**Kick-off: quadcopter camera drone**

Our customer makes action cameras and sells through electronics chains. It wants a ready-to-fly quadcopter that carries its camera and gives steady film in the hands of hobby users. The chains reopen the price every year and send back what breaks, so this is a middle-priced product that must be quick to build and to repair. Plan for 20,000 a year.

**Must work with**
- The camera: 60 mm wide, 43 high, 23 deep, 113 g. The lens is 24 mm across and stands out 9.5 mm. Eight contacts at 3 mm pitch on the back carry power, video and the record signal. Users must be able to remove it.
- The customer's 915 MHz hand controller, its 2.4 GHz Wi-Fi phone app, and its charger for 11.1 V packs.

**Targets**
- Hover for 0.36 h on one charge with the camera aboard, drawing 190 W.
- Lift a further 300 g.
- Ready-to-fly mass with camera: at most 1,800 g.
- With propellers off, fit a case space 410 mm square and 185 mm high.
- Steady the picture in pitch, roll and heading. The camera must look straight down and 30° up, roll 35° each way and turn 25° each way.
- Standing on a flat floor, the level camera and its mounting stay 20 mm clear.
- Survive a hard landing with 80 N on one ground contact, and a 20 N downward pull on the middle of the camera.
- Change a flat battery without tools.
- Fly outdoors in dry weather, 0 to 40 °C.

Layout, materials, processes and suppliers are open. Say plainly where a target is missed or still needs a test.

**Design reasoning**

**What the memo fixes**

Hovering at 190 W for 0.36 h takes 68 Wh. Three lithium-polymer cells of 6.8 Ah give 11.1 V × 6.8 Ah = 75 Wh, so the flight uses 91 % of the charge. The cells weigh 366 g, nearly a quarter of the 1,570 g I budget for the craft. The other cases are full thrust, 80 N on one foot and 20 N on the camera.

**Four rotors in a 410 mm square**

The rotors stand 320 mm apart and the motor pods reach 368 mm overall, so the arms need not fold. Propellers of 254 mm leave 66 mm between discs.

Lifting 15.4 N on four such discs takes about 86 W in ideal air, and 190 W allows an overall efficiency of 45 %. A 203 mm propeller would need 25 % more power and empty the pack in about 0.32 h.

Each rotor must give 8.5 N, or 34 N in all. That is 2.2 times the weight, and 1.85 times with the extra 300 g. At 8,000 rpm and a rotor efficiency of 65 %, 8.5 N needs about 0.13 N m. A bought 920 rpm/V outrunner gives 0.10 N m at 10 A and 0.15 at 15 A. Hover needs about 0.06, so full thrust is for bursts. A 305 mm propeller would need about 0.155 N m, above the peak.

The drive is direct. Each propeller screws onto an M6 stud, left-handed on the clockwise pair, so drag tightens it.

**A camera head under the nose**

Hung under the belly, the head would raise the craft by 44 mm to 208 mm, above the 185 allowed. Under the high nose, the height stays at 164 mm.

The price is a centre of mass that I estimate at 15 to 20 mm ahead of the rotors' centre, so the front pair carries about 55 %. The front discs also stand only 32° above the level line of sight, and about 23° at full yaw, so blades enter a wide picture when the camera looks up or turns. This stays open until the buyer gives the lens's angle of view.

**Steadying the camera**

Geared servos are cheap, but their backlash shows in film. I use three direct-drive brushless motors with Hall sensors. The moving head weighs about 0.33 kg at a mean radius of 35 mm, or 4 × 10⁻⁴ kg m². Reaching 90°/s in 0.1 s takes 0.006 N m. The yaw and roll motors give 0.012 N m continuously and the pitch motor 0.020. This holds only if the head is balanced, so three brass blocks, 39 g in all, offset the pitch motor.

Each motor has a turned 6061 can and end shield, a hardened 420 shaft and two 4 × 8 × 3 mm bearings. A 20 N pull on the camera acts 49.6 mm ahead of the roll motor's front bearing, with 13 mm between bearings. That bearing sees 20 × (1 + 49.6/13) = 96 N, against a static rating of about 140 N usual for the size.

The yaw arm and cradle have pockets, bosses and seats in several directions, so they are die-cast in A380 and machined only at fits and holes. The roll arm is a folded 5052 stamping.

Four silicone balls, 17 mm across, isolate the head. The 20 N pull is off-centre and puts about 11 N on the worst ball. A nylon pin runs through each, with an 11 mm head under an 8 mm hole, so a torn ball cannot drop the camera.

**The shell is the frame**

A plate-and-tube frame with a cover would need joints at every arm. Two PC-ABS shells make hull, arms and pods in one closed section. Full thrust acts 146 mm from the arm's root, where the section is 38 × 36 mm with 1.8 mm walls. Taken as a box, it sees under 1 MPa. Moulding and knocks therefore govern the wall.

At 20,000 a year injection moulds suit the plastics. The shells part on one level plane with at least 1.2° of draft on their outer walls, and only the battery's mouth needs a slide. Twenty-two screws from below tie the halves together.

**Landing on one foot**

Four separate PC legs stand under the arms, so a broken one costs two screws. The front feet lie about level with the lens and 117 mm to each side of the craft's middle. The nearer one is about 50° off the lens's axis at full yaw, so a very wide picture may still catch a toe: the same open question.

At 41 mm above the floor, the 80 N acts 15.5 mm from the channel's centroid: 1.24 N m on a section modulus of about 61 mm³ gives 20 MPa. A further 20 N outward on the foot raises this to about 34 MPa, against PC's yield of about 62.

**A pack that slides out of the tail**

A hatch in the crown would take the satellite aerial's place. The pack instead slides out rearward once a sprung latch is pushed down 3 mm. Its flame-retardant PC-ABS case is welded shut and leaves 3.9 mm above the cells for swelling. Blade contacts mate as it goes home, and its board protects, fuses and switches the cells.

**Leads and boards**

One speed controller lies in each arm, over vent slots and near its motor. Its supply pair is twisted, to keep its field from the compass, and runs through a ferrite ring. Heavy leads are soldered; the signal leads between boards have keyed plugs. The compass plug has a different pitch, because its 3.3 V lead must not meet a 5 V socket.

The ribbon to the head is gripped at both ends and bows between them for yaw. The cradle's lead has its slack behind the roll arm and takes a loose turn round the pitch hub.

**Building and mending it**

Motors, controllers and main board are soldered on the bench and laid into the lower shell as one harness. The upper shell carries the satellite module and compass, whose leads let it lift 100 mm while plugged. The legs, the gimbal base and the finished camera head follow from below. Propellers, legs, camera and pack come off without opening the shell.

**Check against the memo**

- Hover 0.36 h at 190 W: not shown. A new pack has enough energy on paper, with only 9 % in reserve, which cold or wear can use up; the power and the worn pack, also at 0 °C, are to be tested, and larger cells fitted if they fall short.
- Extra 300 g: thrust is sufficient at 1.85 times the weight, and 1.7 on the front pair. The load must be tied under the belly, as there is no moulded fixing, and it shortens the flight. A tied load can slip and fall on someone, so the lower shell needs a fixing for it before release.
- Mass: 1,570 g estimated against 1,800; to be weighed.
- Case: met, 368 × 368 × 164 mm.
- Steady picture: the motors' torque suffices on paper; film in flight is to be tested.
- Camera angles: pitch met, 90° down and 35° up. Yaw met, 30° each way. Roll reaches 40° with the other axes near the middle, but the controller holds it to 20° when yaw or pitch is far over. Missed there. Before release the yaw arm must hang the head lower, clear of the dampers and of itself at 35°, and the legs must lengthen to keep the floor clearance, within the 21 mm of height that the case has to spare. The model does not have these changes yet: it still has the higher-hung head and the shorter legs, and its lower shell still lacks the fixing for the extra load.
- Floor clearance: met at level, 23 mm under the strap's screw. On the ground the pitch motor touches the floor past about 32° of roll, and the head is limp without power. A clip must park it level before release; the model has none yet.
- 80 N on a foot: the leg holds by calculation; its screws and the shell above it are to be drop-tested.
- 20 N on the camera: the roll motor's bearing holds by calculation; the arms, screws and damper pins are to be tested.
- Camera, hand controller, phone and charger: the camera's seat and the contacts' number and pitch fit, but their place on its back is assumed, and removing it takes a screwdriver: both are to be asked of the buyer; the radio bands match and the pack is 11.1 V. Links and charging are to be tested.
- Battery change without tools: met, by a 3 mm push on the latch.
- 0 to 40 °C: to be tested outdoors in dry weather, the speed controllers first.
- Quick build and repair: not shown. A new motor means pack, propellers, gimbal, legs and upper shell off, and soldering; both times must be worked out before release.
- Price: not costed. The three gimbal motors, with their turned parts, are where I would look first.

design.py (build123d, millimetres) builds the pieces and their assembly, and ends with product, the parts list, where each made piece names the folder of its shop programs. Its other words: bodies: what moves as one, the first standing still; joins: how the copies of a body hold; joints: a tree, each at 0 in the pose drawn; after: joints that move first; stops: copies that meet at the end of a range; springs: their two ends; cables: drawn only; order: each copy with the way it comes from, and how far; show: about six seconds of the product at work; comes_out: pulls right out; yearly: how many are made in a year; spec: the ratings, loads, sizes and flows of such a product; aside: pushed off its place meanwhile; drives: what moves each axis; tools: tool points with their payload; balances: it walks, flies, swims or balances. Part 1 of 3:

FILE: design.py
import functools
import math
from bisect import bisect
from collections import namedtuple
from itertools import accumulate

from build123d import *


# ---- Airframe. The shells have z = 0 on their seam; u runs along an arm and v across it.
SEAM = 118
MOTOR_XY = 160
POD = MOTOR_XY * math.sqrt(2)
ARM_ANGLES = (225, 135, 45, 315)  # front left, front right, rear right, rear left
WALL, DRAFT, RIB, RIB_DRAFT = 1.8, 1.5, 1, 0.7
COVE, RIB_COVE, SHUT_OFF = 0.8, 0.4, 3  # inside corners between walls and at the roots of ribs; the lean of edges where a mould's halves meet
# Rows: place along, half width, height above the seam, depth below it, fullness above and below.
HULL = [(-129.5, 29, 15, 9, 2.3, 2.8), (-105, 40, 22.5, 11, 2.2, 2.8), (-85, 48, 31, 17, 2.1, 2.6), (-65, 56, 38, 29, 2.1, 2.4), (-35, 63.5, 44, 39, 2.15, 2.3),
        (-5, 65.5, 46, 41, 2.2, 2.3), (25, 64.5, 44, 39, 2.2, 2.3), (50, 60, 38, 33, 2.2, 2.4), (81, 55, 35, 22, 2.3, 2.6)]
HULL_ENDS = ((16, 2), (28, 2))  # length over which nose and tail close, and their fullness
ARM = [(50, 21, 21, 17.5, 2.6, 2.8), (80, 19, 19.5, 16.5, 2.6, 2.8), (115, 16.5, 17, 15, 2.6, 2.9), (150, 14.8, 14.8, 13.6, 2.7, 3), (176, 14.6, 13.4, 12.8, 2.8, 3.1),
       (192, 16.5, 12.4, 12, 3.2, 3.4), (204, 20, 11.7, 12.6, 4, 4), (215, 23, 11.3, 13, 4.8, 4.6), (228, 24, 11.2, 13, 5.2, 4.8), (250.3, 24, 11.2, 13, 5.2, 4.8)]
ARM_ENDS = ((0, 2), (24, 5))
ROOT_FILLET = 5
SCOOP_Y, SCOOP_Z, SCOOP_R = 55, 69, 38.5  # axis and radius of the hollow in each shoulder
BELLY_FRONT, BELLY_REAR, BELLY_W, BELLY_Z, BELLY_DRAFT = -43.5, 69, 99, -49.5, 1.2
BELLY_BLEND, BLEND_REAR = 8, 55  # the cove between belly and hull, and where it runs out
SUMP_FRONT, SUMP_W, SUMP_Z = 22, 76, -56
CEILING, NOSE_BAY_W = -5, 88  # flat undersides of nose and tail
BELLY_TOP = CEILING + 2.5
REBATE, LIP_PLAY, LIP_H = 0.8, 0.15, 1.2
TAPPER, PILOT, POST, CLEAR = 2.2, 1.8, 4.6, 2.5  # small tapping screw, its pilot, its boss and its clearance hole
WELL, WELL_BOSS, WELL_FLOOR = 4.8, 7.2, 1.6
ARM_SCREWS = [(122, 0, 6), (206, 11, 1), (206, -11, 1), (POD + 19, 0, 1)]  # u, v, height at which the bosses meet
HULL_SCREWS = [(0, 57, 12), (-110, 14, 8), (72.6, 19, 9)]  # x, y, height; each has a twin across the keel
MOTOR_Z, MOTOR_FLOOR, MOTOR_HOLE = -6, 2, 29.6
MOTOR_FEET = [(8, 0), (-8, 0), (0, 9.5), (0, -9.5)]  # 16 x 19 mm M3 cross of a 22-size outrunner
LENS_U, LENS_L, LENS_W, LENS_SEAT, LENS_TIP = 166, 26, 9, -9.6, -14
ESC_U, ESC_Z, ESC_PITCH, ESC_SIZE = 163.5, -0.5, 61, (68, 22, 1.6)
VENTS = (128.5, 138, 141.5, 145, 148.5, 183.5, 187)  # slots under each speed controller
RADIO_X, RADIO_Z, RADIO_PITCH = -90, 3, 28
RADIO_AERIAL, VIDEO_AERIAL, AERIAL_X, AERIAL_Z = (70, 10, 0.4), (30, 6, 0.4), 8, -38  # on the belly's side walls, 16 from the cells
GPS_X, GPS_Z, GPS_PITCH, SHIELD_T = -5, 35, 31, 0.3
COMPASS_X, COMPASS_Z, COMPASS_PITCH, COMPASS_SIZE = -80, 24, 21, (16, 27, 1)
TAIL_LAMP_X, LAMP_PITCH = 77, 2.54
FERRITE_U, FERRITE_Z, FERRITE = 80, 4, (14, 8, 7)

# ---- Legs. Rows: height above the floor, outer and inner edge along the arm.
LEG = [(1, 165.5, 160.5), (20, 159.3, 153.5), (41, 152.5, 145.2), (58, 146.3, 137), (70, 141, 127.5), (82, 133, 114), (93, 123, 101.5), (100.5, 115, 93.5)]
LEG_HALF, LEG_SPLAY, LEG_WEB, LEG_WALL = 7.3, 4, 3, 2.8
LEG_TOP, PAD_T = LEG[-1][0], LEG[0][0]
LEG_TONGUE, TONGUE_L, TONGUE_H, LEG_PLATE = 88, 22, 5.5, 2.4
LEG_SCREWS, LEG_GATE = (93, 106), 99.5
FOOT = [(161.5, 1), (168, 1), (174, 4.5), (172.8, 7), (167.5, 4.2), (161.5, 4.2)]
PAD_U, PAD = 165.2, (4, 12)

# ---- Rotors. Blade rows: radius, leading edge, trailing edge, thickness.
MOTOR_H, BELL_D, BELL_SEAM, STUD = 27, 28, 21.5, 12
PROP_PITCH = 114
BLADE = [(6, 5, -3, 3.6), (17, 9.4, -2.5, 3), (31, 13.6, -5.8, 2.6), (47, 15.7, -9.2, 2.3), (66, 16.3, -11.5, 2), (84, 15, -12.3, 1.7), (105, 11.3, -10.2, 1.4), (120, 7, -7.2, 1.2), (126.9, 0, -4.8, 1)]
BLADE_LAND, BLADE_ROOT_Z, BLADE_TIP_Z = 0.85, 3.5, 9
HUB_D, HUB_H, CAP_D, CAP_H = 16.6, 16.5, 14.4, 4.2
HUB_BORE, HUB_BOSS, HUB_FLOOR, HUB_THREAD = 12.4, 8.6, 5.5, 13.5
PROP_ANGLES = (-30, 27, -27, 30)

# ---- Battery and its bay. The pack has z = 0 on the seam of its case and x = 0 on the front of its cap.
PACK_X, PACK_Z = BELLY_REAR + 0.2, 87.8
PACK_L, PACK_W, PACK_H, PACK_WALL, PACK_FLOOR, PACK_PLAY = 109.5, 65, 33.6, 1.6, 1.2, 0.3
CASE_WALL, CASE_SKIRT, CASE_LIP = 1.9, 0.95, (0.9, 1.1)  # tray and lid meet in a stepped seam
CASE_R, CASE_EDGE, LID_PLAY = 1.1, PACK_FLOOR + COVE, 0.1  # the case's inside corners in plan, its outer edges, and the gap behind the lid
CELL, CELL_TAB, CELL_PAD = (100, 60, 9), 2.5, (56, 25, 1.5)
CELL_X, CELL_Z = -PACK_L + CASE_WALL + 0.2 + CELL_PAD[2] + CELL[0] / 2, PACK_FLOOR - PACK_H / 2
WELD, WELD_BASE = 0.3, 0.6  # energy directors: lid and cap stand on them, and sink by their height when welded
LABEL, LABEL_X, WAIST, WAIST_Z, WAIST_DEEP = (78, 44, 0.2), -58, (-94, -16), 2.5, 0.3  # panel in the lid, and relief between the case's sliding pads
BLOCK_L, BLOCK_W, BLOCK_Y, BLOCK_TOP = 16, 28, 12, 23  # hood over the socket
BLADES_Z, BLADES_PITCH, SOCKET_Z, TENON, TENON_Z = 19.5, 13, 15.8, (18, 3), 18.4
END_L, END_W, END_BOTTOM, END_TOP, END_R = 15.5, 76, -25.8, 24.8, 6
END_H, END_Z, GRIP = END_TOP - END_BOTTOM, (END_TOP + END_BOTTOM) / 2, (1.6, 20, 9)
END_SKIRT, END_LEDGE, FLANGE_T, FLANGE_LEAN = 1.1, 0.9, 1.5, 0.6
REBATE_L, WINDOW, WINDOW_Z = FLANGE_T + WELD, (54, 7), -7.5  # the cap's rebate, and the way for the leads
LATCH_X, LATCH_T, LATCH_W, LATCH_FOOT, LATCH_TIP, LATCH_TRAVEL = 3.9, 3.4, 10, 8, 27.6, 3
THUMB_Z, THUMB_H, SPRING_SEAT = 14, 2.6, -2
SPRING_D, SPRING_WIRE = 3.6, 0.35
BMS_X, BMS_Z, BMS_PITCH, BMS_SIZE, BMS_WINGS = 6, -13.4, 58, (67, 19, 1.6), (20, 15)  # the wings: their height, and the gap for the latch
BUTTON_Y, PANEL_Z, LEVEL_Y, LEVEL_Z, LEVEL_PITCH = -20.5, -4.5, 2.5, -6, 4.5  # button and level lights on that board
RAIL_Y = 26
BAY_FRONT, BAY_REAR, BAY_FOOT_Z = -36, PACK_X - BLOCK_L - 0.4, 77.3
BAY_TOP = PACK_Z + PACK_H / 2 + PACK_PLAY + PACK_WALL
BAY_FEET = [(x, y) for x in (-31, 47) for y in (-41, 41)]
PLUG_X, PLUG_PITCH, PLUG_EAR_Z = BAY_REAR - 6, 32, BAY_TOP + 4.3
MAIN_X, MAIN_Z, MAIN_PITCH, MAIN_SIZE = 0, 114, (56, 56), (74, 76, 1.6)
FC_PAD, FC_SIZE = (26, 26, 6), (42, 42, 1.6)
VIDEO_X = 44

# ---- Gimbal
YAW_X, PITCH_X, AXIS_Z = -86, -99, 47.5
PLATE_T, UPPER_Z, BALL_H, HAT_Z = 1.5, 108.5, 13, 106.5  # undersides of the upper plate and of the hat's crown
TAB_Z = UPPER_Z - BALL_H - PLATE_T
DAMPERS = [(x, y) for x in (-28, 28) for y in (-29, 29)]
DAMPER_HOLE, BALL_D, BALL_LIP = 8, 17, 1.2
BALL_TOP = BALL_H / 2 + PLATE_T + BALL_LIP
MOUNTS = [(x, y) for x in (-14, 14) for y in (-30, 30)]  # M3 inserts in the nose
HAT_SIDE, HAT_CROWN, TAB_W = 15.5, 12.5, 15
NOSE_EXIT, NOSE_SOCKET, POLE_PITCH = (YAW_X + 6, 20.5), (10, 4.6, 6), 1.25  # where the gimbal plugs in
PIN_D, PIN_TIP, PIN_HEAD, PIN_GAP, DISC_T = 3.6, 2.4, 11, 1.2, 1.2
STAKE_HOLE, STAKE_H = 2.5, 0.7
Motor = namedtuple("Motor", "d length rotor iron_z stack coil_end guide_r")  # the can; then its inside
SMALL, LARGE = Motor(21, 18, 12.4, 4.6, 8, 0.9, 8), Motor(25, 23.5, 15, 7.5, 10, 1.5, 9.6)
CAN_WALL, CAN_STEP, SHIELD_L, CAN_END, PILOT_D, LIP_BORE, AIR_GAP = 0.8, 0.7, 3.6, 4.4, 9.6, 7, 0.25
BEARING_D, BEARING_W, INNER_RING, SHAFT_D, WAVE_H = 8, 3, 5.4, 4, 0.5  # MR84 bearings, and their wave washer as fitted
BEARING_Z, MAGNET_SEAT, MAGNET_STOP, FLAT = SHIELD_L - BEARING_W, 5.2, 6, 1.5
BOLT_R, LEAD_R, GUIDE_D, GUIDE_HOLE, PEG_L = 6.6, LARGE.guide_r, 2, 2.05, 2  # each stator's peg or guide tube clocks its shield
LEAD_SLOT, LEAD_Z, TONGUE_R = 4, SMALL.iron_z - SMALL.coil_end / 2, 11  # a small stator's lead tongue clocks it in its can
SMALL_BOLTS, LARGE_BOLTS = (65, 180, 295), (95, 180, 265)  # their heads stop the hub's pin at 43 and 73 degrees each way
SHORT_END, LONG_END, CARRIER_T = 6.8, 10, 2  # shaft ends, and the walls that carry the motors
NOSE_D, STOP_GAP, STOP_ROOM, HUB_BODY = 6.2, 0.4, 2.2, 16.6  # a hub's nose stops on the inner ring
STOP_PIN, PIN_HOLE, PIN_SEAT, FLAT_L, SPIGOT_L, HUB_TAPPED = (2, 6), 2.05, 4.8, 2.2, 1.5, (3.8, 4.8)
PILOT_PLAY, SPIGOT_PLAY, SHAFT_PLAY, GLUE_GAP = 0.04, 0.05, 0.02, 0.04  # on the diameter
JOURNAL, BEARING_SEAT = SHAFT_D + 0.005, BEARING_D + 0.02  # k5 for the inner rings; the front outer ring is bonded and the rear one slides
SHORT_SET, LONG_SET = 4.2, 7  # set screws, from the motor's face
YAW_FACE = HAT_Z - SMALL.length
ROLL_FACE, PITCH_FACE = -56.5, 47  # mounting faces of the motors: x and y
ROLL_ARM_X = -69
YAW_HUB_D, YAW_LEG, YAW_LEG_W = 17, (19.5, 29), 7
BOSS_D, BOSS_BORE, BOX_L, BOX_H, BOX_DEEP, COVER_T = 21, 17.6, 41, 25.4, 9, 1.6
BOX_VENT, BOX_VENTS = 1.5, [(2.9, z) for z in (8.5, -8.5)]  # in the box's end, from its front face
DRIVER_SIZE, DRIVER_HOLES, DRIVER_Y, DRIVER_X, DRIVER_POST, SPACER_H = (26, 20, 1), [(10, 7), (-10, -7)], -25.5, 23, 2, 3  # the holes are seen from the sockets' side
HOLDER_Z, HOLDER_T, HOLDER_REACH, SLEEVE_L = 3, 1.7, 13, 4  # the plate over the yaw driver's sockets, which holds the ribbon
YAW_TOP, BOX_X = YAW_FACE - AXIS_Z, ROLL_FACE - CARRIER_T - YAW_X  # the yaw arm has its origin where the yaw and roll axes cross
EYE_X, EYE_Y = PITCH_X - ROLL_ARM_X, PITCH_FACE  # the roll arm has its origin on the roll axis, in its rear face
BOX_SCREWS = [(DRIVER_Y + y, z) for y, z in DRIVER_HOLES]
HAT_BOLTS = [(DRIVER_X + y, x) for x, y in DRIVER_HOLES]
HUB_BOLT_R, ROLL_HUB_BOLTS, PITCH_HUB_BOLTS, SPIGOT_D = 5.7, (30, 150, 270), (60, 180, 300), 6
ROLL_TURN = 180  # of the roll motor on its seat, which brings its lead to the driver
ROLL_ARM_H, EYE_R, LUG_R, LUG_D, LUGS, TIE_HOLE = 33, 15, 16.5, 5.6, (60, 180, 300), (2, -8, 12.5)  # the hole by the bend: diameter, x and z
ROLL_LEAD_Y, GROMMET_HOLE, LEAD_HOLE, CRADLE_SLEEVE, RIBBON_NOTCH = 36, 4, 2.4, 3, (11.4, 2.2)  # ways for the leads
DRUM_D, DRUM_Y, NECK_D, FLANGE_Y = 23, (27, 38), 16, 37
FLANGE_DEEP = PITCH_FACE - CARRIER_T - FLANGE_Y
FLANGE_SLOT, FLANGE_SLOTS, FLANGE_STEP = (7, 2.4), (152, 208), 0.3  # vents beside the front lug, and the step that runs round the flange
PITCH_STOP = 27.5  # the stop pin's turn, which centres its travel on the pitch range
CRADLE_X, CRADLE_DEEP, CRADLE_Y, CRADLE_H, CRADLE_WALL = 6.5, 11, (-48, 21), 43.4, 1.6  # from the pitch axis
CRADLE_TAB, CRADLE_EAR_T, CRADLE_LEAD_X = (6, 22), 2.8, CRADLE_X + 5.5
CRADLE_PANEL, CRADLE_PANEL_AT = (24, 11, 0.8), (0, -7)  # raised on its back
CAMERA, CAMERA_Y, CAMERA_LENS = (23, 60, 43), -14.5, (24, 9.5, -17)  # the lens: diameter, length, offset
SIDE_STOP, SIDE_STOP_Z, CAMERA_PLAY = (2.6, 3.2), 16.3, 0.2  # lugs that keep the camera over its contacts
SIDE_STOPS = [(CAMERA_Y + side * ((CAMERA[1] + SIDE_STOP[0]) / 2 + CAMERA_PLAY), z) for side in (1, -1) for z in (SIDE_STOP_Z, -SIDE_STOP_Z)]
STRAP_T, STRAP_W, STRAP_END_W, STRAP_SCREW_X, STRAP_GAP, STRAP_PAD_T = 1.2, 8, 19, CRADLE_X + 3.2, 2, 3
STRAP_FRONT, STRAP_REAR, STRAP_WAIST = CRADLE_X - CAMERA[0] - STRAP_GAP, CRADLE_X + 6.5, (12, 30, 4)
STRAP_WINDOW, STRAP_WINDOW_X = (9, 7, 3), STRAP_FRONT + 13
WEIGHT, WEIGHT_Y = (6, 15, 17), -44  # three blocks, laid in a T, balance the pitch motor about the roll axis
WEIGHTS = [(WEIGHT_Y, 0), *[(WEIGHT_Y + WEIGHT[1], side * WEIGHT[2] / 2) for side in (1, -1)]]
SENSOR_X, SENSOR_SIZE, SENSOR_PITCH, SENSOR_NOTCH, SENSOR_TAB = CRADLE_X + 2.8, (60, 37, 1), (53, 25), (9, 3.5), (6.5, 17)
CONTACTS, CONTACT_PITCH, CONTACT_Z = 8, 3, -13.4  # spring pins between the sensor board and the camera's back

# ---- Heavy wires are soldered through their boards: along and across an arm, or x and y on the board
ARM_FEEDS, ESC_FEED, ESC_PHASES = ((32.5, 7), (36, 10.5)), (139, 7), (167, 177.5, 188)
PACK_FEED, WIRE_HOLE = ((27, 8), (27, -1)), {14: 2.9, 18: 1.7, 20: 1.55}  # plated holes by wire gauge
BMS_FEEDS = {"B-": (-25, 5.3), "P-": (3.6, 5.3), "P+": (10.4, 5.3), "B+": (25, 5.3)}

# ---- All other leads are plugged, pin 1 to pin 1. What each pin carries, at both ends
PINS = {"control": ("+5V", "VOLTS", "TAIL", "BUS", "VIDEO_TX", "VIDEO_RX", "GND", "GND"),
        "satellite": ("+5V", "GPS_TX", "GPS_RX", "GND"),
        "compass": ("+3V3", "SCL", "SDA", "GND"),
        "receiver": ("+5V", "RADIO_TX", "RADIO_RX", "GND"),
        "video": ("+5V", "VIDEO_TX", "VIDEO_RX", "VIDEO", "GND"),
        "throttle": ("THROTTLE", "GND"),
        "tail": ("LAMP_PLUS", "LAMP_MINUS"),
        "gimbal": ("VBAT", "VBAT", "GND", "BUS", "VIDEO", "GND"),
        "cradle": ("VBAT", "GND", "BUS", "VIDEO"),  # at the roll driver it takes the middle ways of a gimbal plug
        "ribbon": ("VBAT", "VBAT", "VBAT", "GND", "GND", "BUS", "GND", "VIDEO", "GND", "GND"),
        "motor": ("HALL_A", "HALL_B", "+3V3", "GND", "U", "V", "W"),
        "taps": ("CELL_1", "CELL_2", "HEAT", "GND")}
PIN_PITCH, PLUG_L, CORE_D = 1, 5, 0.4  # JST SH plugs, and the gimbal's fine cores
COMPASS_PIN_PITCH = 1.25  # JST GH: the compass's 3.3 V lead fits none of the 5 V sockets
# Keyed JST sockets: their place on the board, and the way in which their pin numbers rise
Port = namedtuple("Port", "x y turn sideways under pitch", defaults=(False, False, PIN_PITCH))
MAIN_PORTS = {"gimbal": Port(-32, 9, -90), "video": Port(8, 33, 180), "tail": Port(32, -9, 90), "control": Port(-6, -32, 180)}
FC_PORTS = {"satellite": Port(17, 0, -90), "compass": Port(-17, 4, 90, pitch=COMPASS_PIN_PITCH), "receiver": Port(-17, -6, 90), "control": Port(-4, -17, 180)}
THROTTLE_PORTS = [Port(16.5 * x, 16.5 * y, 0) for x, y in ((-1, -1), (-1, 1), (1, 1), (1, -1))]
ESC_PORT, COMPASS_PORT, TAP_PORT = Port(-24.5, 0, 90), Port(4.5, 0, -90, pitch=COMPASS_PIN_PITCH), Port(21, -1.6, 180, True, True)
DRIVER_PORTS = {"ribbon": Port(4.5, 3.2, 0, True, True), "motor": Port(-6.2, -2.6, 90, True, True), "gimbal": Port(2.5, -3.6, 180, True, True)}
SENSOR_PORTS = {"cradle": Port(19.5, 5.5, 90, True), "motor": Port(19.5, -4.5, 90, True)}
RIBBON_Y, ROLL_EXIT_Y = (-DRIVER_PORTS[link].x for link in ("ribbon", "gimbal"))  # from a driver's middle, seen from the sockets' side

ADD, CUT = Mode.ADD, Mode.SUBTRACT


# ---- Features that many pieces share

def tan(degrees):
    return math.tan(math.radians(degrees))


def polar(radius, angle):
    return radius * math.cos(math.radians(angle)), radius * math.sin(math.radians(angle))


def rod(d, z0, z1, draft=0, mode=ADD):
    """A round of diameter d at z0 that runs to z1 and widens by the draft on its way."""
    base = Plane((0, 0, z0), x_dir=(1, 0, 0), z_dir=(0, 0, z1 - z0))
    length = abs(z1 - z0)
    add(Solid.make_cone(d / 2, d / 2 + length * tan(draft), length, base) if draft else Solid.make_cylinder(d / 2, length, base), mode=mode)


def frame(length, width, radius, z, x=0):
    corners = Face(Wire.make_rect(length, width))
    return (corners.fillet_2d(radius, corners.vertices()) if radius else corners).outer_wire().moved(Pos(x, 0, z))


def slab(length, width, radius, z0, z1, draft=0, mode=ADD):
    """The same for a rectangle with round corners."""
    grown = abs(z1 - z0) * tan(draft)
    add(Solid.make_loft([frame(length, width, radius, z0), frame(length + 2 * grown, width + 2 * grown, radius and radius + grown, z1)], ruled=True), mode=mode)


def post(top, bottom):
    """A boss for a small tapping screw, cored down to its wall."""
    rod(POST, top, bottom, RIB_DRAFT)
    rod(PILOT, top, bottom, -RIB_DRAFT, CUT)


def director(length, width, radius, z):
    """A ridge for ultrasonic welding, along a rectangle with round corners."""
    lean = math.degrees(math.atan((WELD_BASE - 0.1) / 2 / WELD))
    with BuildPart() as ridge:
        slab(length + WELD_BASE, width + WELD_BASE, radius + WELD_BASE / 2, z, z + WELD, -lean)
        slab(length - WELD_BASE, width - WELD_BASE, radius - WELD_BASE / 2, z, z + WELD, lean, CUT)
    return ridge.part


def on_arms(*spots):
    return [Rot(0, 0, angle) * Pos(*spot) for angle in ARM_ANGLES for spot in spots]


def twins(centre, pitch):
    return (centre - pitch / 2, 0), (centre + pitch / 2, 0)


def along_x(x=0, y=0, z=0):
    """A frame whose z runs along +x, whose x runs along +y."""
    return Location(Plane((x, y, z), x_dir=(0, 1, 0), z_dir=(1, 0, 0)))


def along_y(x=0, y=0, z=0):
    """A frame whose z runs along +y, whose x runs along +x."""
    return Location(Plane((x, y, z), x_dir=(1, 0, 0), z_dir=(0, 1, 0)))


SHELL_SCREWS = [place for spot in ARM_SCREWS for place in on_arms(spot)] + [Pos(x, side * y, z) for x, y, z in HULL_SCREWS for side in (1, -1)]
MOTORS = [pod * Rot(0, 0, 45) for pod in on_arms((POD, 0))]  # a gap in the motor's foot faces the arm
MOTOR_SCREWS = [motor * Pos(*foot) for motor in MOTORS for foot in MOTOR_FEET]
HAT_SCREWS = [polar(BOLT_R, angle) for angle in SMALL_BOLTS]
ROLL_BOLTS = [polar(HUB_BOLT_R, angle + ROLL_TURN) for angle in ROLL_HUB_BOLTS]


# ---- Sculpted bodies

def smooth(rows, column, x):
    """A column's value at x, on a curve through the rows that never overshoots them."""
    xs, values = [r[0] for r in rows], [r[column] for r in rows]
    rates = [(b - a) / (q - p) for p, q, a, b in zip(xs, xs[1:], values, values[1:])]
    slopes = [rates[0], *(2 * p * q / (p + q) if p * q > 0 else 0 for p, q in zip(rates, rates[1:])), rates[-1]]
    k = min(max(bisect(xs, x) - 1, 0), len(xs) - 2)
    step = xs[k + 1] - xs[k]
    t = (x - xs[k]) / step
    return (1 - t) ** 2 * ((1 + 2 * t) * values[k] + t * step * slopes[k]) + t * t * ((3 - 2 * t) * values[k + 1] + (t - 1) * step * slopes[k + 1])


def size(rows, ends, column, x, wall=0):
    """Half width, height or depth at x, with the ends rounded off, one wall inside the skin."""
    if wall:
        return min(size(rows, ends, column, x + wall * math.sin(k / 20)) - wall * math.cos(k / 20) for k in range(-31, 32))
    value = smooth(rows, column, x)
    for gap, (length, fullness) in zip((x - rows[0][0], rows[-1][0] - x), ends):
        if length and gap < length:
            n = 2 if column == 1 else fullness
            value *= (1 - (1 - max(gap, 0) / length) ** n) ** (1 / n)
    return value


def section(x, half, high, n, foot, slope):
    """Half a superellipse across X that stands on z = foot and leans in from it by the slope."""
    rise = high - foot
    lean = min(slope * abs(rise), 0.6 * half)
    turns = [k * math.pi / 400 for k in range(401)]
    ups = [abs(math.sin(t)) ** (2 / n) if 0 < k < 400 else 0 for k, t in enumerate(turns)]
    fine = [Vector(x, (half - lean * r) * math.copysign(abs(math.cos(t)) ** (2 / n), math.cos(t)), foot + rise * r) for t, r in zip(turns, ups)]
    run = [0, *accumulate((b - a).length for a, b in zip(fine, fine[1:]))]
    spots = [(bisect(run, s := run[-1] * k / 12) - 1, s) for k in range(1, 12)]
    points = [fine[0], *(fine[i] + (fine[i + 1] - fine[i]) * ((s - run[i]) / (run[i + 1] - run[i])) for i, s in spots), fine[-1]]
    ways = [Vector(0, -lean, way * rise).normalized() * (run[-1] / 12) for way in (1, -1)]
    return Wire([Edge.make_spline(points, ways, parameters=list(range(13)), scale=False), Edge.make_line(fine[-1], fine[0])])


def stations(rows, ends, wall, count):
    """Places along a body, at even steps round its plan."""
    first, last = (rows[k][0] + way * (wall + 0.12) * bool(ends[k][0]) for k, way in ((0, 1), (-1, -1)))
    xs = [first + (last - first) * (1 - math.cos(k * math.pi / 300)) / 2 for k in range(301)]
    run = [0, *accumulate(map(math.dist, line := [(x, size(rows, ends, 1, x, wall)) for x in xs], line[1:]))]
    return [xs[min(bisect(run, run[-1] * k / (count - 1) - 1e-6), 300)] for k in range(count)]


def body(rows, ends, side, wall, past):
    """The half of a body above (side 1) or below the seam, lofted through sections that reach a little past the seam."""
    wires = []
    for x in stations(rows, ends, wall, 36):
        steep = min(math.hypot(1, (size(rows, ends, 1, x + 0.05, wall) - size(rows, ends, 1, x - 0.05, wall)) / 0.1), 4)
        high = side * size(rows, ends, 2 if side > 0 else 3, x, wall)
        wires.append(section(x, size(rows, ends, 1, x, wall), high, smooth(rows, 4 if side > 0 else 5, x), -side * past, tan(DRAFT) * steep))
    return Solid.make_loft(wires)


@functools.cache
def skin(side, wall=0):
    """Hull and four arms on one side of the seam, blended at the roots."""
    with BuildPart() as half:
        add(body(HULL, HULL_ENDS, side, wall, 0.5))
        with Locations(on_arms((0, 0))):
            add(body(ARM, ARM_ENDS, side, wall, 0.3))
        slab(600, 600, 0, 0, side * 100, mode=Mode.INTERSECT)
        if not wall:
            fillet([e for e in half.edges() if 50 < math.hypot(e.center().X, e.center().Y) < 110 and abs(e.center().Z) > 5], ROOT_FILLET)
    return half.part


def seam_outline(inset):
    """The plan of the seam, so far inside its edge."""
    def plan(rows, ends):
        edge = [Vector(x, size(rows, ends, 1, x, inset)) for x in stations(rows, ends, inset, 36)]
        sides = [Edge.make_spline([Vector(p.X, way * p.Y) for p in edge]) for way in (1, -1)]
        return Face(Wire([*sides, *(Edge.make_line(p, (p.X, -p.Y)) for p in (edge[0], edge[-1]))]))

    with BuildSketch() as outline:
        add(plan(HULL, HULL_ENDS))
        with Locations(on_arms((0, 0))):
            add(plan(ARM, ARM_ENDS))
    return outline.sketch


# ---- Shells

def upper_form(wall):
    with BuildPart() as form:
        add(skin(1, wall))
        with Locations(along_x(0, SCOOP_Y, SCOOP_Z), along_x(0, -SCOOP_Y, SCOOP_Z)):
            with Locations(Rot(0, 0, 90)):
                rod(2 * (SCOOP_R + wall), -90, 90, mode=CUT)
        if not wall:
            fillet(form.faces().filter_by(GeomType.CYLINDER).edges(), 4)
    return form.part


def tail_lamp_seat():
    with Locations(along_x(TAIL_LAMP_X)):
        rod(5.1, 0, 8)
        rod(6.1, -0.1, 1.1)


@functools.cache
def upper_room():
    """All the air under the upper shell."""
    with BuildPart() as fittings:
        with Locations(on_arms((100, 0, 13.5), (150, 0, 10.5), (182, 0, 9))):
            slab(RIB, 44, 0, 0, 9, RIB_DRAFT)
        with Locations(SHELL_SCREWS):
            post(0, 16)
        with Locations((GPS_X, 0, 0)), GridLocations(GPS_PITCH, GPS_PITCH, 2, 2):
            post(GPS_Z, GPS_Z + 12)
        with Locations((COMPASS_X, 0, 0)), GridLocations(0, COMPASS_PITCH, 1, 2):
            post(COMPASS_Z, COMPASS_Z + 12)
    with BuildPart() as room:
        add(upper_form(WALL))
        extrude(seam_outline(REBATE), LIP_H + 0.2, dir=(0, 0, 1))
        slab(420, 420, 0, -30, 0)
        add(fittings.part, mode=CUT)
        tail_lamp_seat()
    return room.part


def upper_openings():
    with BuildPart() as openings:
        with Locations(on_arms((POD, 0))):
            rod(MOTOR_HOLE, 5, 20, DRAFT)
    return openings.part


def make_upper_shell():
    with BuildPart() as shell:
        add(upper_form(0))
        add(upper_room(), mode=CUT)
        add(upper_openings(), mode=CUT)
    return shell.part


def belly_block(rear, wall):
    with BuildPart() as belly:
        with Locations(((BELLY_FRONT + rear) / 2, 0)):
            slab(rear - BELLY_FRONT - 2 * wall, BELLY_W - 2 * wall, 5.5 - wall, BELLY_TOP, BELLY_Z + wall, -BELLY_DRAFT)
        fillet(belly.edges().group_by(Axis.Z)[0], 3.5 - wall)
    return belly.part


def under_ceiling(face, way, wall):
    """The air under the nose (way -1) or the tail, with coves in its corners. Outside it ends on the belly's face; inside it reaches into the belly."""
    top, drop = CEILING + wall, 60
    near = [face - way * (9 if wall else (BELLY_TOP - z) * tan(BELLY_DRAFT)) for z in (top, top - drop)]
    with BuildPart() as air:
        add(Solid.make_loft([frame(120, NOSE_BAY_W + 2 * (wall - 1 + k * drop * tan(DRAFT)), 0, top - k * drop, x + way * 60) for k, x in enumerate(near)], ruled=True))
        fillet(air.edges().filter_by_position(Axis.Z, top - drop + 1, top + 1), COVE + wall)
    return air.part


def lower_form(wall):
    """The lower hull with its belly, sump, leg seats and the flat undersides of nose and tail."""
    with BuildPart() as sump:
        rear, rise = BELLY_REAR - 1.4 - wall, 10
        fronts = (SUMP_FRONT + wall / 2, SUMP_FRONT + wall / 2 - 0.7 * rise)
        add(Solid.make_loft([frame(rear + k * 0.25 - front, SUMP_W - 2 * wall + k, 4 - wall, SUMP_Z + wall + k * rise, (rear + k * 0.25 + front) / 2) for k, front in enumerate(fronts)], ruled=True))
        fillet(sump.edges().group_by(Axis.Z)[0], 2.4 - wall)
    with BuildPart() as belly:
        add(belly_block(BELLY_REAR, wall))
        add(sump.part)
        if not wall:
            fillet(belly.edges(Select.NEW), COVE)
    with BuildPart() as form:
        add(skin(-1, wall))
        if not wall:
            add(belly_block(BLEND_REAR, 0))
            fillet(form.edges(Select.NEW), BELLY_BLEND)
        add([under_ceiling(BELLY_FRONT, -1, wall), under_ceiling(BELLY_REAR, 1, wall)], mode=CUT)
        add(belly.part)
        with Locations(on_arms(((LEG_TONGUE + LEG[-1][1]) / 2, 0))):
            slab(LEG[-1][1] - LEG_TONGUE + 2 - 2 * wall, 18.5 - 2 * wall, 3.5 - wall, LEG_TOP - SEAM + wall, -9, 8)
        if not wall:
            with Locations([(YAW_X + x, y) for x, y in MOUNTS]):
                rod(7.4, UPPER_Z + PLATE_T - SEAM, CEILING + 1, 2)
    return form.part


@functools.cache
def lower_room():
    """All the air in and over the lower shell."""
    with BuildPart() as fittings:
        with Locations(on_arms((POD, 0))), PolarLocations(16, 3, 90, 270):
            slab(20, RIB, 0, MOTOR_Z - 1.5, -14, RIB_DRAFT)
        with Locations(on_arms(*[(u, 0) for u in (*LEG_SCREWS, ARM_SCREWS[0][0])])):
            slab(RIB, 42, 0, -8.5, -18, RIB_DRAFT)
        with Locations(on_arms(*twins(FERRITE_U, 4))):  # saddles for the ferrite rings
            slab(RIB, 14, 0, 1, -22, RIB_DRAFT)
        with Locations([place * along_x() for place in on_arms((FERRITE_U, 0, FERRITE_Z))]):
            rod(FERRITE[0] + 0.1, -4, 4, mode=CUT)
        with Locations((TAIL_LAMP_X + 0.6, 0)):
            slab(3.8, 8.4, 0, -0.6, CEILING, RIB_DRAFT)
        for middle, length in ((-12, 52), (55, 28)):  # rails for the battery
            with Locations((middle, RAIL_Y), (middle, -RAIL_Y)):
                slab(length, 1.2, 0, PACK_Z - PACK_H / 2 - SEAM, SUMP_Z, RIB_DRAFT)
        with Locations(SHELL_SCREWS):
            rod(WELL_BOSS, 0, -45, RIB_DRAFT)
        with Locations(MOTOR_SCREWS):
            rod(8.5, MOTOR_Z, -14, RIB_DRAFT)
        with Locations(on_arms(*[(u, 0) for u in LEG_SCREWS])):
            rod(6, -8, -18, RIB_DRAFT)
        with Locations(on_arms((LENS_U, 0))):
            slab(LENS_L + 4, LENS_W + 4, LENS_W / 2 + 1.5, LENS_SEAT, -14, 2)
        with Locations([(YAW_X + x, y) for x, y in MOUNTS]):
            rod(7.2, -0.5, CEILING, 1)
        with Locations(on_arms(*twins(ESC_U, ESC_PITCH))):
            post(ESC_Z, -15)
        with Locations(BAY_FEET):
            post(BAY_FOOT_Z - SEAM, BELLY_Z)
        with Locations((RADIO_X, 0)), GridLocations(0, RADIO_PITCH, 1, 2):
            post(RADIO_Z, CEILING)
    with BuildPart() as above:
        slab(420, 420, 0, 0, 40)
        extrude(seam_outline(REBATE + LIP_PLAY), LIP_H, dir=(0, 0, 1), mode=CUT)
        extrude(seam_outline(WALL - LIP_PLAY), LIP_H, dir=(0, 0, 1))
        with Locations((TAIL_LAMP_X + 3, 0)):
            slab(10, 7, 0, 0, 2)
    with BuildPart() as room:
        add(lower_form(WALL))
        add(above.part)
        add(fittings.part, mode=CUT)
        tail_lamp_seat()
    return room.part


def lower_openings():
    """Screw wells, windows and vents, all open from below."""
    with BuildPart() as openings:
        with Locations(SHELL_SCREWS):
            rod(WELL, -WELL_FLOOR, -46, RIB_DRAFT)
            rod(CLEAR, -WELL_FLOOR, 0.5)
        with Locations(MOTOR_SCREWS):
            rod(6, MOTOR_Z - MOTOR_FLOOR, -16, 1)
            rod(3.3, MOTOR_Z - MOTOR_FLOOR, MOTOR_Z + 0.5)
        with Locations(on_arms((POD, 0))):  # cooling air
            rod(4.4, -9, -16, 1)
        with Locations(on_arms(*[(u, 0) for u in LEG_SCREWS])):
            rod(2.3, -7.5, -20)
        with Locations(on_arms((LEG_GATE, 0, LEG_TOP - SEAM))):  # room for the scar of the leg's gate
            rod(4.5, 0.4, -1, 10)
        with Locations(on_arms((LENS_U, 0))):
            slab(LENS_L, LENS_W, LENS_W / 2 - 0.5, LENS_SEAT + 0.5, -16, 1)
        with Locations(on_arms(*[(u, 0) for u in VENTS])):
            slab(1.8, 11, 0.7, -10, -17, 2)
        with Locations([(YAW_X + x, y) for x, y in MOUNTS]):
            rod(4, -2, -10)
        with Locations(NOSE_EXIT):
            slab(NOSE_SOCKET[0] + 0.3, NOSE_SOCKET[1] + 0.3, 0, CEILING + 2.5, CEILING - 2, 1)
        with Locations((PACK_X + LATCH_X, 0)):  # the latch's keep
            slab(LATCH_T + 0.3, LATCH_W + 0.8, 0, CEILING + 2.5, CEILING - 2)
    return openings.part


def battery_mouth():
    """The opening in the tail, which a slide forms."""
    with BuildPart() as mouth:
        with BuildSketch(Plane.YZ.offset(BELLY_REAR - 5)):
            with Locations((0, PACK_Z - SEAM)):
                RectangleRounded(PACK_W + 2 * PACK_PLAY, PACK_H + 2 * PACK_PLAY, 1)
            with Locations((BLOCK_Y, PACK_Z - SEAM + BLOCK_TOP + PACK_PLAY - 5)):
                RectangleRounded(BLOCK_W + 4 * PACK_PLAY, 10, 0.5)
        extrude(amount=160)
    return mouth.part


def make_lower_shell():
    with BuildPart() as shell:
        add(lower_form(0))
        slab(400, 400, 0, 0, 20)
        add(lower_room(), mode=CUT)
        add(lower_openings(), mode=CUT)
        add(battery_mouth(), mode=CUT)
    return shell.part


# ---- Legs and lights

def leg_loft(web, wall, bottom, top, past):
    wires = []
    for k in range(17):
        z = bottom + (top - bottom) * k / 16
        outer, inner = smooth(LEG, 1, z), smooth(LEG, 2, z) - past
        near, far = LEG_HALF - wall + web * tan(LEG_SPLAY), LEG_HALF - wall + (outer - inner) * tan(LEG_SPLAY)
        outer -= web * math.hypot(1, smooth(LEG, 1, z + 0.5) - smooth(LEG, 1, z - 0.5)) * 0.9
        shape = Face(Wire.make_polygon([(inner, -far), (outer, -near), (outer, near), (inner, far)]))
        wires.append(shape.fillet_2d(0.6 if wall else 1.6, shape.vertices().group_by(Axis.X)[-1]).outer_wire().moved(Pos(0, 0, z)))
    return Solid.make_loft(wires)


def leg_tongue(mode):
    with Locations((LEG_TONGUE + TONGUE_L / 2, 0)):
        slab(TONGUE_L, 14.6, 3, LEG_TOP, LEG_TOP - TONGUE_H, -DRAFT, mode)


def leg_room():
    """The channel on the leg's inner side."""
    with BuildPart() as room:
        add(leg_loft(LEG_WEB, LEG_WALL, -1, LEG_TOP - LEG_PLATE, 2))
        leg_tongue(CUT)
        with Locations((LEG_TONGUE + 1.8 + TONGUE_L / 2, 0)):
            slab(TONGUE_L, 10.4, 1.5, LEG_TOP - LEG_PLATE, LEG_TOP - TONGUE_H - 1, DRAFT)
        with Locations([(u, 0) for u in LEG_SCREWS]):
            rod(3.2, LEG_TOP - 4, LEG_TOP)
    return room.part


def leg_form():
    with BuildPart() as form:
        add(leg_loft(0, 0, PAD_T, LEG_TOP, 0))
        leg_tongue(ADD)
        with BuildPart():
            with BuildSketch(Plane.XZ) as toe:
                Polygon(*FOOT, align=None)
                fillet(toe.vertices().filter_by(lambda v: 165 < v.X < 170), 4)
                fillet(toe.vertices().filter_by(lambda v: v.X > 170), 1)
            extrude(amount=10, both=True)
            with Locations((FOOT[2][0] - 10, 0)):
                slab(20.4, 2 * LEG_HALF + 1.4, 4, 0, 9, -DRAFT, Mode.INTERSECT)
    return form.part


def make_leg():
    with BuildPart() as leg:
        add(leg_form())
        add(leg_room(), mode=CUT)
    return leg.part


def make_foot_pad():
    with BuildPart() as pad:
        with BuildSketch():
            RectangleRounded(*PAD, 1.5)
        extrude(amount=PAD_T)
    return pad.part


def lens_room():
    with BuildPart() as room:
        slab(LENS_L - 2.8, LENS_W - 2.8, LENS_W / 2 - 1.9, LENS_SEAT + 3, LENS_TIP + 1.2, -1)
        fillet(room.edges().group_by(Axis.Z)[0], 1)
    return room.part


def make_arm_lens():
    with BuildPart() as lens:
        slab(LENS_L - 0.2, LENS_W - 0.2, LENS_W / 2 - 0.6, LENS_SEAT, LENS_TIP, -1)
        fillet(lens.edges().group_by(Axis.Z)[0], 2)
        slab(LENS_L + 2, LENS_W + 2, LENS_W / 2 + 0.5, LENS_SEAT, LENS_SEAT + 2, -2)
        with GridLocations(0, LENS_W, 1, 2):  # the speed controller holds it down by these walls
            slab(LENS_L - 10, 1.6, 0.5, LENS_SEAT + 2, ESC_Z, -1)
        add(lens_room(), mode=CUT)
    return lens.part


# ---- Propellers

def blade_seat(r, y):
    """Height of the blade's flat underside: a helix that unwinds into the hub."""
    slope = PROP_PITCH / (2 * math.pi) * r / (r ** 4 + 22 ** 4) ** 0.5
    return BLADE_ROOT_Z + (BLADE_TIP_Z - BLADE_ROOT_Z) * math.sin(abs(r) / BLADE[-1][0] * math.pi / 2) ** 2 + slope * y


def blade(hand):
    wires = []
    for k in range(21):
        r = BLADE[0][0] + (BLADE[-1][0] - BLADE[0][0]) * k / 20
        lead, trail, thick = (smooth(BLADE, column, r) for column in (1, 2, 3))
        spot = lambda f, up: Vector(r, hand * (lead + (trail - lead) * f), blade_seat(r, lead + (trail - lead) * f) + up)
        back = [spot(f, BLADE_LAND + (thick - BLADE_LAND) * share) for f, share in ((0, 0), (0.1, 0.62), (0.32, 1), (0.65, 0.7), (1, 0))]
        wires.append(Wire([Edge.make_spline(back, parameters=[0, 0.13, 0.35, 0.66, 1]), Edge.make_line(back[-1], spot(1, 0)), Edge.make_line(spot(1, 0), spot(0, 0)), Edge.make_line(spot(0, 0), back[0])]))
    return Solid.make_loft(wires)


def hub_groove():
    with BuildPart() as groove:
        rod(HUB_BORE, HUB_H + 2, HUB_H)
        rod(HUB_BORE, HUB_H, HUB_FLOOR, -RIB_DRAFT)
        rod(HUB_BOSS, HUB_H + 2, HUB_FLOOR, 1, CUT)
    return groove.part


def propeller_moulding(hand):
    with BuildPart() as prop:
        with BuildSketch(Plane.XZ):
            with BuildLine():
                Polyline((0, HUB_H + 0.5), (0, 0), (HUB_D / 2 - 0.2, 0), (HUB_D / 2, BLADE_ROOT_Z + 0.3), (HUB_D / 2 - 0.2, HUB_H - 4))
                RadiusArc((HUB_D / 2 - 0.2, HUB_H - 4), (CAP_D / 2, HUB_H), -10)
                Polyline((CAP_D / 2, HUB_H), (HUB_BORE / 2 - 0.5, HUB_H), (HUB_BORE / 2 - 0.5, HUB_H + 0.5), (0, HUB_H + 0.5))
            make_face()
        revolve(axis=Axis.Z)
        with PolarLocations(0, 2):
            add(blade(hand))
        add(hub_groove(), mode=CUT)
    return prop.part


def propeller(hand):
    with BuildPart() as prop:
        add(propeller_moulding(hand))
        rod(6, 0, HUB_THREAD, mode=CUT)  # M6 x 1, the motor stud's thread
        rod(5, 0, HUB_THREAD + 1.6, mode=CUT)
    return prop.part


def make_anticlockwise_propeller():
    return propeller(1)


def make_clockwise_propeller():
    return propeller(-1)


def cap_room():
    with BuildPart() as room:
        with BuildSketch(Plane.XZ):
            with BuildLine():
                Polyline((0, CAP_H - 1.4), (0, -4), (HUB_BORE / 2 - 1.1, -4), (HUB_BORE / 2 - 1.2, 0.6))
                RadiusArc((HUB_BORE / 2 - 1.2, 0.6), (0, CAP_H - 1.4), -6.8)
            make_face()
        revolve(axis=Axis.Z)
    return room.part


def make_hub_cap():
    with BuildPart() as cap:
        with BuildSketch(Plane.XZ):
            with BuildLine():
                Polyline((0, CAP_H), (0, -2.6), (HUB_BORE / 2 - 0.3, -2.6), (HUB_BORE / 2 - 0.09, -2.2), (HUB_BORE / 2 - 0.05, 0), (CAP_D / 2, 0), (CAP_D / 2 - 0.1, 0.5))
                TangentArc((0, CAP_H), (CAP_D / 2 - 0.1, 0.5), tangent=(1, 0))
            make_face()
        revolve(axis=Axis.Z)
        add(cap_room(), mode=CUT)
    return cap.part


# ---- Rotor motor, bought

def make_motor_base():
    with BuildPart() as base:
        with BuildSketch():
            Circle(12.8)
            with PolarLocations(12.8, 4, 45):
                Circle(4.3, mode=CUT)
        extrude(amount=3.5)
        rod(9.6, 0, 21)
        rod(6.6, 0, 21, mode=CUT)
        rod(8, 0, 5.6, mode=CUT)
        rod(8, 17, 21, mode=CUT)
        with Locations(MOTOR_FEET):
            rod(3, 0, 3.5, mode=CUT)
    return base.part


def make_motor_stator():
    with BuildPart() as stator:
        rod(22, 8, 20)
        rod(20, 5.5, 22.5)
        rod(9.6, 0, 23, mode=CUT)
        with PolarLocations(9.4, 12):  # twelve wound teeth
            slab(6, 0.9, 0, 0, 23, mode=CUT)
    return stator.part


def make_motor_bearing():
    with BuildPart() as bearing:
        rod(8, 0, 4)
        rod(3.2, 0, 4, mode=CUT)
    return bearing.part


def make_motor_bell():
    with BuildPart() as bell:
        rod(BELL_D, 5, MOTOR_H - 1)
        chamfer(bell.edges().group_by(Axis.Z)[-1], 0.6)
        rod(BELL_D + 1, BELL_SEAM, BELL_SEAM + 0.4, mode=CUT)  # seam between the steel ring and its end
        rod(BELL_D - 0.6, BELL_SEAM, BELL_SEAM + 0.4)
        rod(25.6, 5, MOTOR_H - 3.6, mode=CUT)
        with PolarLocations(12.2, 14):  # fourteen magnets
            slab(1.8, 4, 0, 8, 20)
        with PolarLocations(11.6, 6, 20):  # cooling notches
            slab(7.6, 7, 1.5, MOTOR_H - 4, MOTOR_H, mode=CUT)
        rod(12, MOTOR_H - 2, MOTOR_H)
        rod(4.6, 21.1, MOTOR_H - 2)
        rod(3.15, 0.3, MOTOR_H - 2)
        rod(6, 0.9, 1.5)  # the shaft's clip
        rod(6, MOTOR_H, MOTOR_H + STUD)
        chamfer(bell.edges().group_by(Axis.Z)[-1], 0.6)
    return bell.part


# ---- Battery

def before_flange():
    """All that lies ahead of the flange, whose front face leans back from the seam."""
    lean = 50 * tan(FLANGE_LEAN)
    with BuildPart() as ahead:
        with BuildSketch(Plane.XZ):
            Polygon((0, 0), (lean, 50), (-150, 50), (-150, -50), (lean, -50), align=None)
        extrude(amount=60, both=True)
    return ahead.part


def pack_flange():
    """The tray's end plate, which carries the board and the socket, and to which the cap is welded."""
    inset = END_SKIRT + 0.1
    with BuildPart() as flange:
        with Locations(along_x(0, 0, END_Z)):
            slab(END_W - 2 * inset, END_H - 2 * inset, END_R - inset, 0, FLANGE_T)
            add(director(END_W - 2 * inset - 0.8, END_H - 2 * inset - 0.8, END_R - inset - 0.4, FLANGE_T))
        with Locations(along_x(0, 0, END_TOP)):  # no ridge behind the latch
            slab(LATCH_W + 0.4, 6, 0, FLANGE_T, REBATE_L, mode=CUT)
        with Locations([along_x(0, y, BMS_Z) for y, _ in twins(0, BMS_PITCH)]):
            post(BMS_X, FLANGE_T)
        add(before_flange(), mode=CUT)
    return flange.part


def flange_openings():
    """The window for the leads, the socket's mortise and the ends of the screws' holes."""
    with BuildPart() as openings:
        with Locations(along_x(0, 0, WINDOW_Z)):
            slab(*WINDOW, 2, -0.5, FLANGE_T)
        with Locations(along_x(0, BLOCK_Y, TENON_Z)):
            slab(*TENON, 0, -0.5, FLANGE_T)
        with Locations([along_x(0, y, BMS_Z) for y, _ in twins(0, BMS_PITCH)]):
            rod(PILOT - 0.15, -0.5, FLANGE_T)
    return openings.part


def pack_wall(side, rim):
    """The outside of one half of the case, from its rim. It reaches past the flange."""
    with BuildPart() as half:
        with Locations(((6 - PACK_L) / 2, 0)):
            slab(PACK_L + 6, PACK_W, CASE_R + CASE_WALL, rim, side * PACK_H / 2, -0.7)
        fillet(half.edges().group_by(Axis.Z)[-(side > 0)], CASE_EDGE)
        with Locations([(sum(WAIST) / 2, y) for y, _ in twins(0, PACK_W + 4 - 2 * WAIST_DEEP)]):
            slab(WAIST[1] - WAIST[0], 4, 0, side * WAIST_Z, side * PACK_H / 2, 0.7, CUT)
    return half.part


def tray_room():
    with BuildPart() as room:
        with Locations(((CASE_WALL - PACK_L) / 2, 0)):
            slab(PACK_L - CASE_WALL, PACK_W - 2 * CASE_WALL, CASE_R, 0, PACK_FLOOR - PACK_H / 2, -0.7)
        fillet(room.edges().group_by(Axis.Z)[0], COVE)
    return room.part


def behind_lid(play=0):
    """All that lies behind the lid, whose open end overhangs toward the top of the flange."""
    with BuildPart() as behind:
        with Locations((BLOCK_TOP * tan(FLANGE_LEAN) - LID_PLAY + play + 20, 0)):
            slab(40, 2 * PACK_W, 0, BLOCK_TOP, -1, SHUT_OFF)
    return behind.part

def make_battery_tray():
    (thick, high), inside = CASE_LIP, (PACK_L + 6 - 2 * CASE_WALL, PACK_W - 2 * CASE_WALL)
    with BuildPart() as gussets:  # they brace the flange, and close the case behind the lid's side walls
        with GridLocations(0, PACK_W - CASE_WALL, 1, 2):
            slab(6, CASE_WALL, 0, 0, PACK_H / 2 - CASE_EDGE, -0.7)
        add(behind_lid(LID_PLAY), mode=Mode.INTERSECT)
    with BuildPart() as root:  # the cove between the tray's outside and its flange
        add(pack_wall(-1, 0))
        add(before_flange(), mode=Mode.INTERSECT)
        with BuildPart():
            slab(2 * FLANGE_T, END_W - 4, 0, 0, END_BOTTOM + 6)
            add(before_flange(), mode=CUT)
        fillet(root.edges().filter_by_position(Axis.X, 0, FLANGE_T / 2).filter_by_position(Axis.Y, -PACK_W / 2, PACK_W / 2).filter_by_position(Axis.Z, -PACK_H / 2 - 0.1, -0.1), COVE)
    with BuildPart() as tray:
        add(root.part)
        with Locations((-PACK_L / 2 + 3, 0)):  # the lip and its ridge
            slab(inside[0] + 2 * thick, inside[1] + 2 * thick, CASE_R + thick, 0, high)
            slab(*inside, CASE_R, 0, high, mode=CUT)
            add(director(inside[0] + thick, inside[1] + thick, CASE_R + thick / 2, high))
        add(gussets.part)
        add(before_flange(), mode=Mode.INTERSECT)
        add(pack_flange())
        add(tray_room(), mode=CUT)
        add(flange_openings(), mode=CUT)
    return tray.part


def hood(wall):
    """The hood over the socket, or the room under it. Both end on the same leaning face."""
    with BuildPart() as block:
        with Locations((0, BLOCK_Y, PACK_H / 2 - 1 - wall)):
            slab(3 * BLOCK_L, BLOCK_W - 2 * wall, 0, 0, BLOCK_TOP - PACK_H / 2 + 1, -1)
        with Locations((0.1 - BLOCK_L / 2 + 2, BLOCK_Y)):
            slab(BLOCK_L + 4, 2 * BLOCK_W, 0, BLOCK_TOP, 0, SHUT_OFF, Mode.INTERSECT)
    return block.part


def lid_room():
    with BuildPart() as room:
        with Locations((-PACK_L / 2 + 3, 0)):
            slab(PACK_L + 6 - 2 * CASE_WALL, PACK_W - 2 * CASE_WALL, CASE_R, WELD, PACK_H / 2 - PACK_FLOOR, -0.7)
            fillet(room.edges().group_by(Axis.Z)[-1], COVE)
            slab(PACK_L + 6 - 2 * CASE_SKIRT, PACK_W - 2 * CASE_SKIRT, CASE_R + CASE_WALL - CASE_SKIRT, WELD, CASE_LIP[1] + WELD)  # rebate for the tray's lip
        add(hood(PACK_WALL))
    return room.part


def make_battery_lid():
    with BuildPart() as lid:
        add(pack_wall(1, WELD))
        add(hood(0))
        add(behind_lid(), mode=CUT)
        with Locations((LABEL_X, 0)):
            slab(LABEL[0], LABEL[1], 4, PACK_H / 2, PACK_H / 2 - LABEL[2], -80, CUT)
        add(lid_room(), mode=CUT)
    return lid.part


def end_room():
    """Inside the end cap, which is built with z along the pack and y up."""
    floor, wall, way_out = END_L - PACK_WALL, END_SKIRT + END_LEDGE, LATCH_X + LATCH_T / 2 + 0.2
    with BuildPart() as ribs:
        with Locations((0, SPRING_SEAT + END_H / 2)):  # one rib makes the latch's two guides and the spring's seat
            slab(LATCH_W + 2.8, END_H + 2.2, COVE + 1.1, REBATE_L + 0.4, END_L, RIB_DRAFT)
            slab(LATCH_W + 0.6, END_H, COVE, REBATE_L + 0.4, END_L, -RIB_DRAFT, CUT)
        with Locations((0, END_TOP - 4), (0, LATCH_FOOT - 3.5)):
            slab(1.1, 7.5, 0.4, way_out, END_L, RIB_DRAFT)
    with BuildPart() as room:
        with Locations((0, END_Z)):
            slab(END_W - 2 * wall, END_H - 2 * wall, END_R - wall, 0, floor, -1.5)
            fillet(room.edges().group_by(Axis.Z)[-1], 2.5)
            slab(END_W - 2 * END_SKIRT, END_H - 2 * END_SKIRT, END_R - END_SKIRT, 0, REBATE_L)
        add(ribs.part, mode=CUT)
        fillet(room.edges(Select.NEW).filter_by_position(Axis.Z, floor - 0.01, END_L), RIB_COVE)
        with Locations((0, SPRING_SEAT + 0.6)), GridLocations(SPRING_D + 1.4, 0, 2, 1):  # the spring's foot stands between these
            slab(1, 2.2, 0, REBATE_L + 0.4, floor, RIB_DRAFT, CUT)
        with Locations((0, END_TOP - way_out * tan(DRAFT) - 1.5)):  # the latch's way out
            slab(LATCH_W + 0.4, 3, 0, way_out, 0, SHUT_OFF)
    return room.part


def make_battery_cap():
    with BuildPart() as cap:
        with Locations((0, END_Z)):
            slab(END_W, END_H, END_R, 0, END_L, -1.5)
            fillet(cap.edges().group_by(Axis.Z)[-1], 4)
            with GridLocations(END_W - 0.4, 0, 2, 1):  # the grips run out to the rim
                slab(GRIP[0], GRIP[1], 0.7, 0, GRIP[2], -1.5)
        add(end_room(), mode=CUT)
        with Locations((0, THUMB_Z - LATCH_TRAVEL / 2)):
            slab(LATCH_W - 1.4, THUMB_H + LATCH_TRAVEL, 0, END_L - PACK_WALL, END_L, mode=CUT)
        with Locations((BUTTON_Y, BMS_Z + PANEL_Z)):
            rod(4, END_L - PACK_WALL, END_L, mode=CUT)
        with Locations((LEVEL_Y, BMS_Z + LEVEL_Z)), GridLocations(LEVEL_PITCH, 0, 4, 1):
            rod(2, END_L - PACK_WALL, END_L, mode=CUT)
    return cap.part


def make_battery_latch():
    with BuildPart() as latch:
        with BuildSketch(Plane.YZ):
            Polygon((LATCH_FOOT, -LATCH_T / 2), (LATCH_TIP - LATCH_TRAVEL, -LATCH_T / 2), (LATCH_TIP, LATCH_T / 2 - 0.8), (LATCH_TIP, LATCH_T / 2), (LATCH_FOOT, LATCH_T / 2), align=None)
        extrude(amount=LATCH_W / 2, both=True)
        with Locations((0, THUMB_Z)):
            slab(LATCH_W - 2, THUMB_H + 0.2, 0.8, LATCH_T / 2, END_L - LATCH_X + 1.5, -RIB_DRAFT)
        with Locations((0, LATCH_FOOT - 1)):  # the spring's peg
            slab(1.8, 2, 0, -0.9, 0.9)
    return latch.part


def make_latch_spring():
    with BuildPart() as spring:
        rod(SPRING_D, 0, LATCH_FOOT - SPRING_SEAT)
        rod(SPRING_D - 2 * SPRING_WIRE, 0, LATCH_FOOT - SPRING_SEAT, mode=CUT)
    return spring.part


def make_cell():
    with BuildPart() as cell:
        slab(CELL[0], CELL[1], 2, 0, CELL[2])
        chamfer(cell.edges().filter_by(Plane.XY), 0.8)
        with Locations((CELL[0] / 2, 0)), GridLocations(0, 26, 1, 2):  # tabs, folded short
            slab(2 * CELL_TAB, 12, 0, CELL[2] / 2 - 0.2, CELL[2] / 2 + 0.2)
    return cell.part


def make_cell_pad():
    return board(CELL_PAD)


def make_battery_socket():
    with BuildPart() as socket:
        with Locations((BLOCK_L / 2 - 0.05, 0)):
            slab(BLOCK_L - 0.1, BLOCK_W - 2 * PACK_WALL - 0.6, 0, SOCKET_Z - BLADES_Z, BLOCK_TOP - PACK_WALL - WELD - BLADES_Z)
        with Locations(along_x(BLOCK_L - 0.2, 0, TENON_Z - BLADES_Z)):
            slab(TENON[0] - 0.06, TENON[1] - 0.06, 0, 0, FLANGE_T - 0.1)
        with Locations((4.5, 0)), GridLocations(0, BLADES_PITCH, 1, 2):
            slab(9, 8.8, 0, -0.55, 0.55, mode=CUT)  # its sprung contacts take up the play
    return socket.part


def make_battery_plug():
    with BuildPart() as plug:
        slab(12, 25, 1, 0, 5.5)
        slab(7, PLUG_PITCH + 6, 2, PLUG_EAR_Z - BAY_TOP, PLUG_EAR_Z - BAY_TOP + 1.2)
        with GridLocations(0, PLUG_PITCH, 1, 2):
            rod(CLEAR, 0, 6, mode=CUT)
        with Locations((10.5, 0, PACK_Z + BLADES_Z - BAY_TOP)), GridLocations(0, BLADES_PITCH, 1, 2):
            slab(9, 8, 0, -0.4, 0.4)
    return plug.part


def bay_tunnel(wall, bottom):
    """The bay's outside, or with no wall the way for the pack. Both end on the same leaning faces."""
    length = BAY_REAR - BAY_FRONT - 0.7
    with BuildPart() as tunnel:
        with Locations(((BAY_FRONT + BAY_REAR) / 2, 0)):
            slab(length + 10, PACK_W + 2 * (PACK_PLAY + wall), 0, BAY_TOP - PACK_WALL + wall, bottom, 0.7)
            fillet(tunnel.edges().group_by(Axis.Z)[-1].filter_by(Axis.X), COVE + wall)
            slab(length, 2 * PACK_W, 0, BAY_TOP, bottom, SHUT_OFF, Mode.INTERSECT)
    return tunnel.part


def bay_room():
    return bay_tunnel(0, BAY_FOOT_Z - 1)


def make_battery_bay():
    with BuildPart() as bay:
        add(bay_tunnel(PACK_WALL, BAY_FOOT_Z))
        with Locations([(x, y - math.copysign(2, y)) for x, y in BAY_FEET]):
            slab(10, 11, 2, BAY_FOOT_Z, BAY_FOOT_Z + PACK_WALL)
        fillet(bay.edges().filter_by(Edge.is_interior), COVE)
        add(bay_room(), mode=CUT)
        with Locations(BAY_FEET):
            rod(CLEAR, BAY_FOOT_Z, BAY_FOOT_Z + PACK_WALL, mode=CUT)
        with Locations((MAIN_X, 0)):
            with GridLocations(24, 0, 2, 1):  # windows
                slab(18, 40, 4, BAY_TOP - PACK_WALL, BAY_TOP, 2, CUT)
            with GridLocations(*MAIN_PITCH, 2, 2):
                post(MAIN_Z, BAY_TOP)
        with Locations((PLUG_X, BLOCK_Y)), GridLocations(0, PLUG_PITCH, 1, 2):
            post(PLUG_EAR_Z, BAY_TOP)
            rod(PILOT - 0.1, BAY_TOP, BAY_TOP - PACK_WALL, mode=CUT)
    return bay.part


# ---- Boards and modules

def board(sizes, holes=(), hole=2.4, corner=2, wires=()):
    """wires: for each gauge of heavy wire, the places where it is soldered through."""
    with BuildPart() as bare:
        with BuildSketch():
            RectangleRounded(sizes[0], sizes[1], corner)
            for d, places in [(hole, holes)] * bool(holes) + [(WIRE_HOLE[gauge], places) for gauge, places in wires]:
                with Locations(*places):
                    Circle(d / 2, mode=CUT)
        extrude(amount=sizes[2])
    return bare.part


def grid(pitch_x, pitch_y):
    return [(x * pitch_x / 2, y * pitch_y / 2) for x in (-1, 1) for y in (-1, 1)]


def make_main_board():
    return board(MAIN_SIZE, grid(*MAIN_PITCH), wires=[(14, PACK_FEED), (18, on_arms(*ARM_FEEDS))])


def make_flight_controller():
    return board(FC_SIZE)
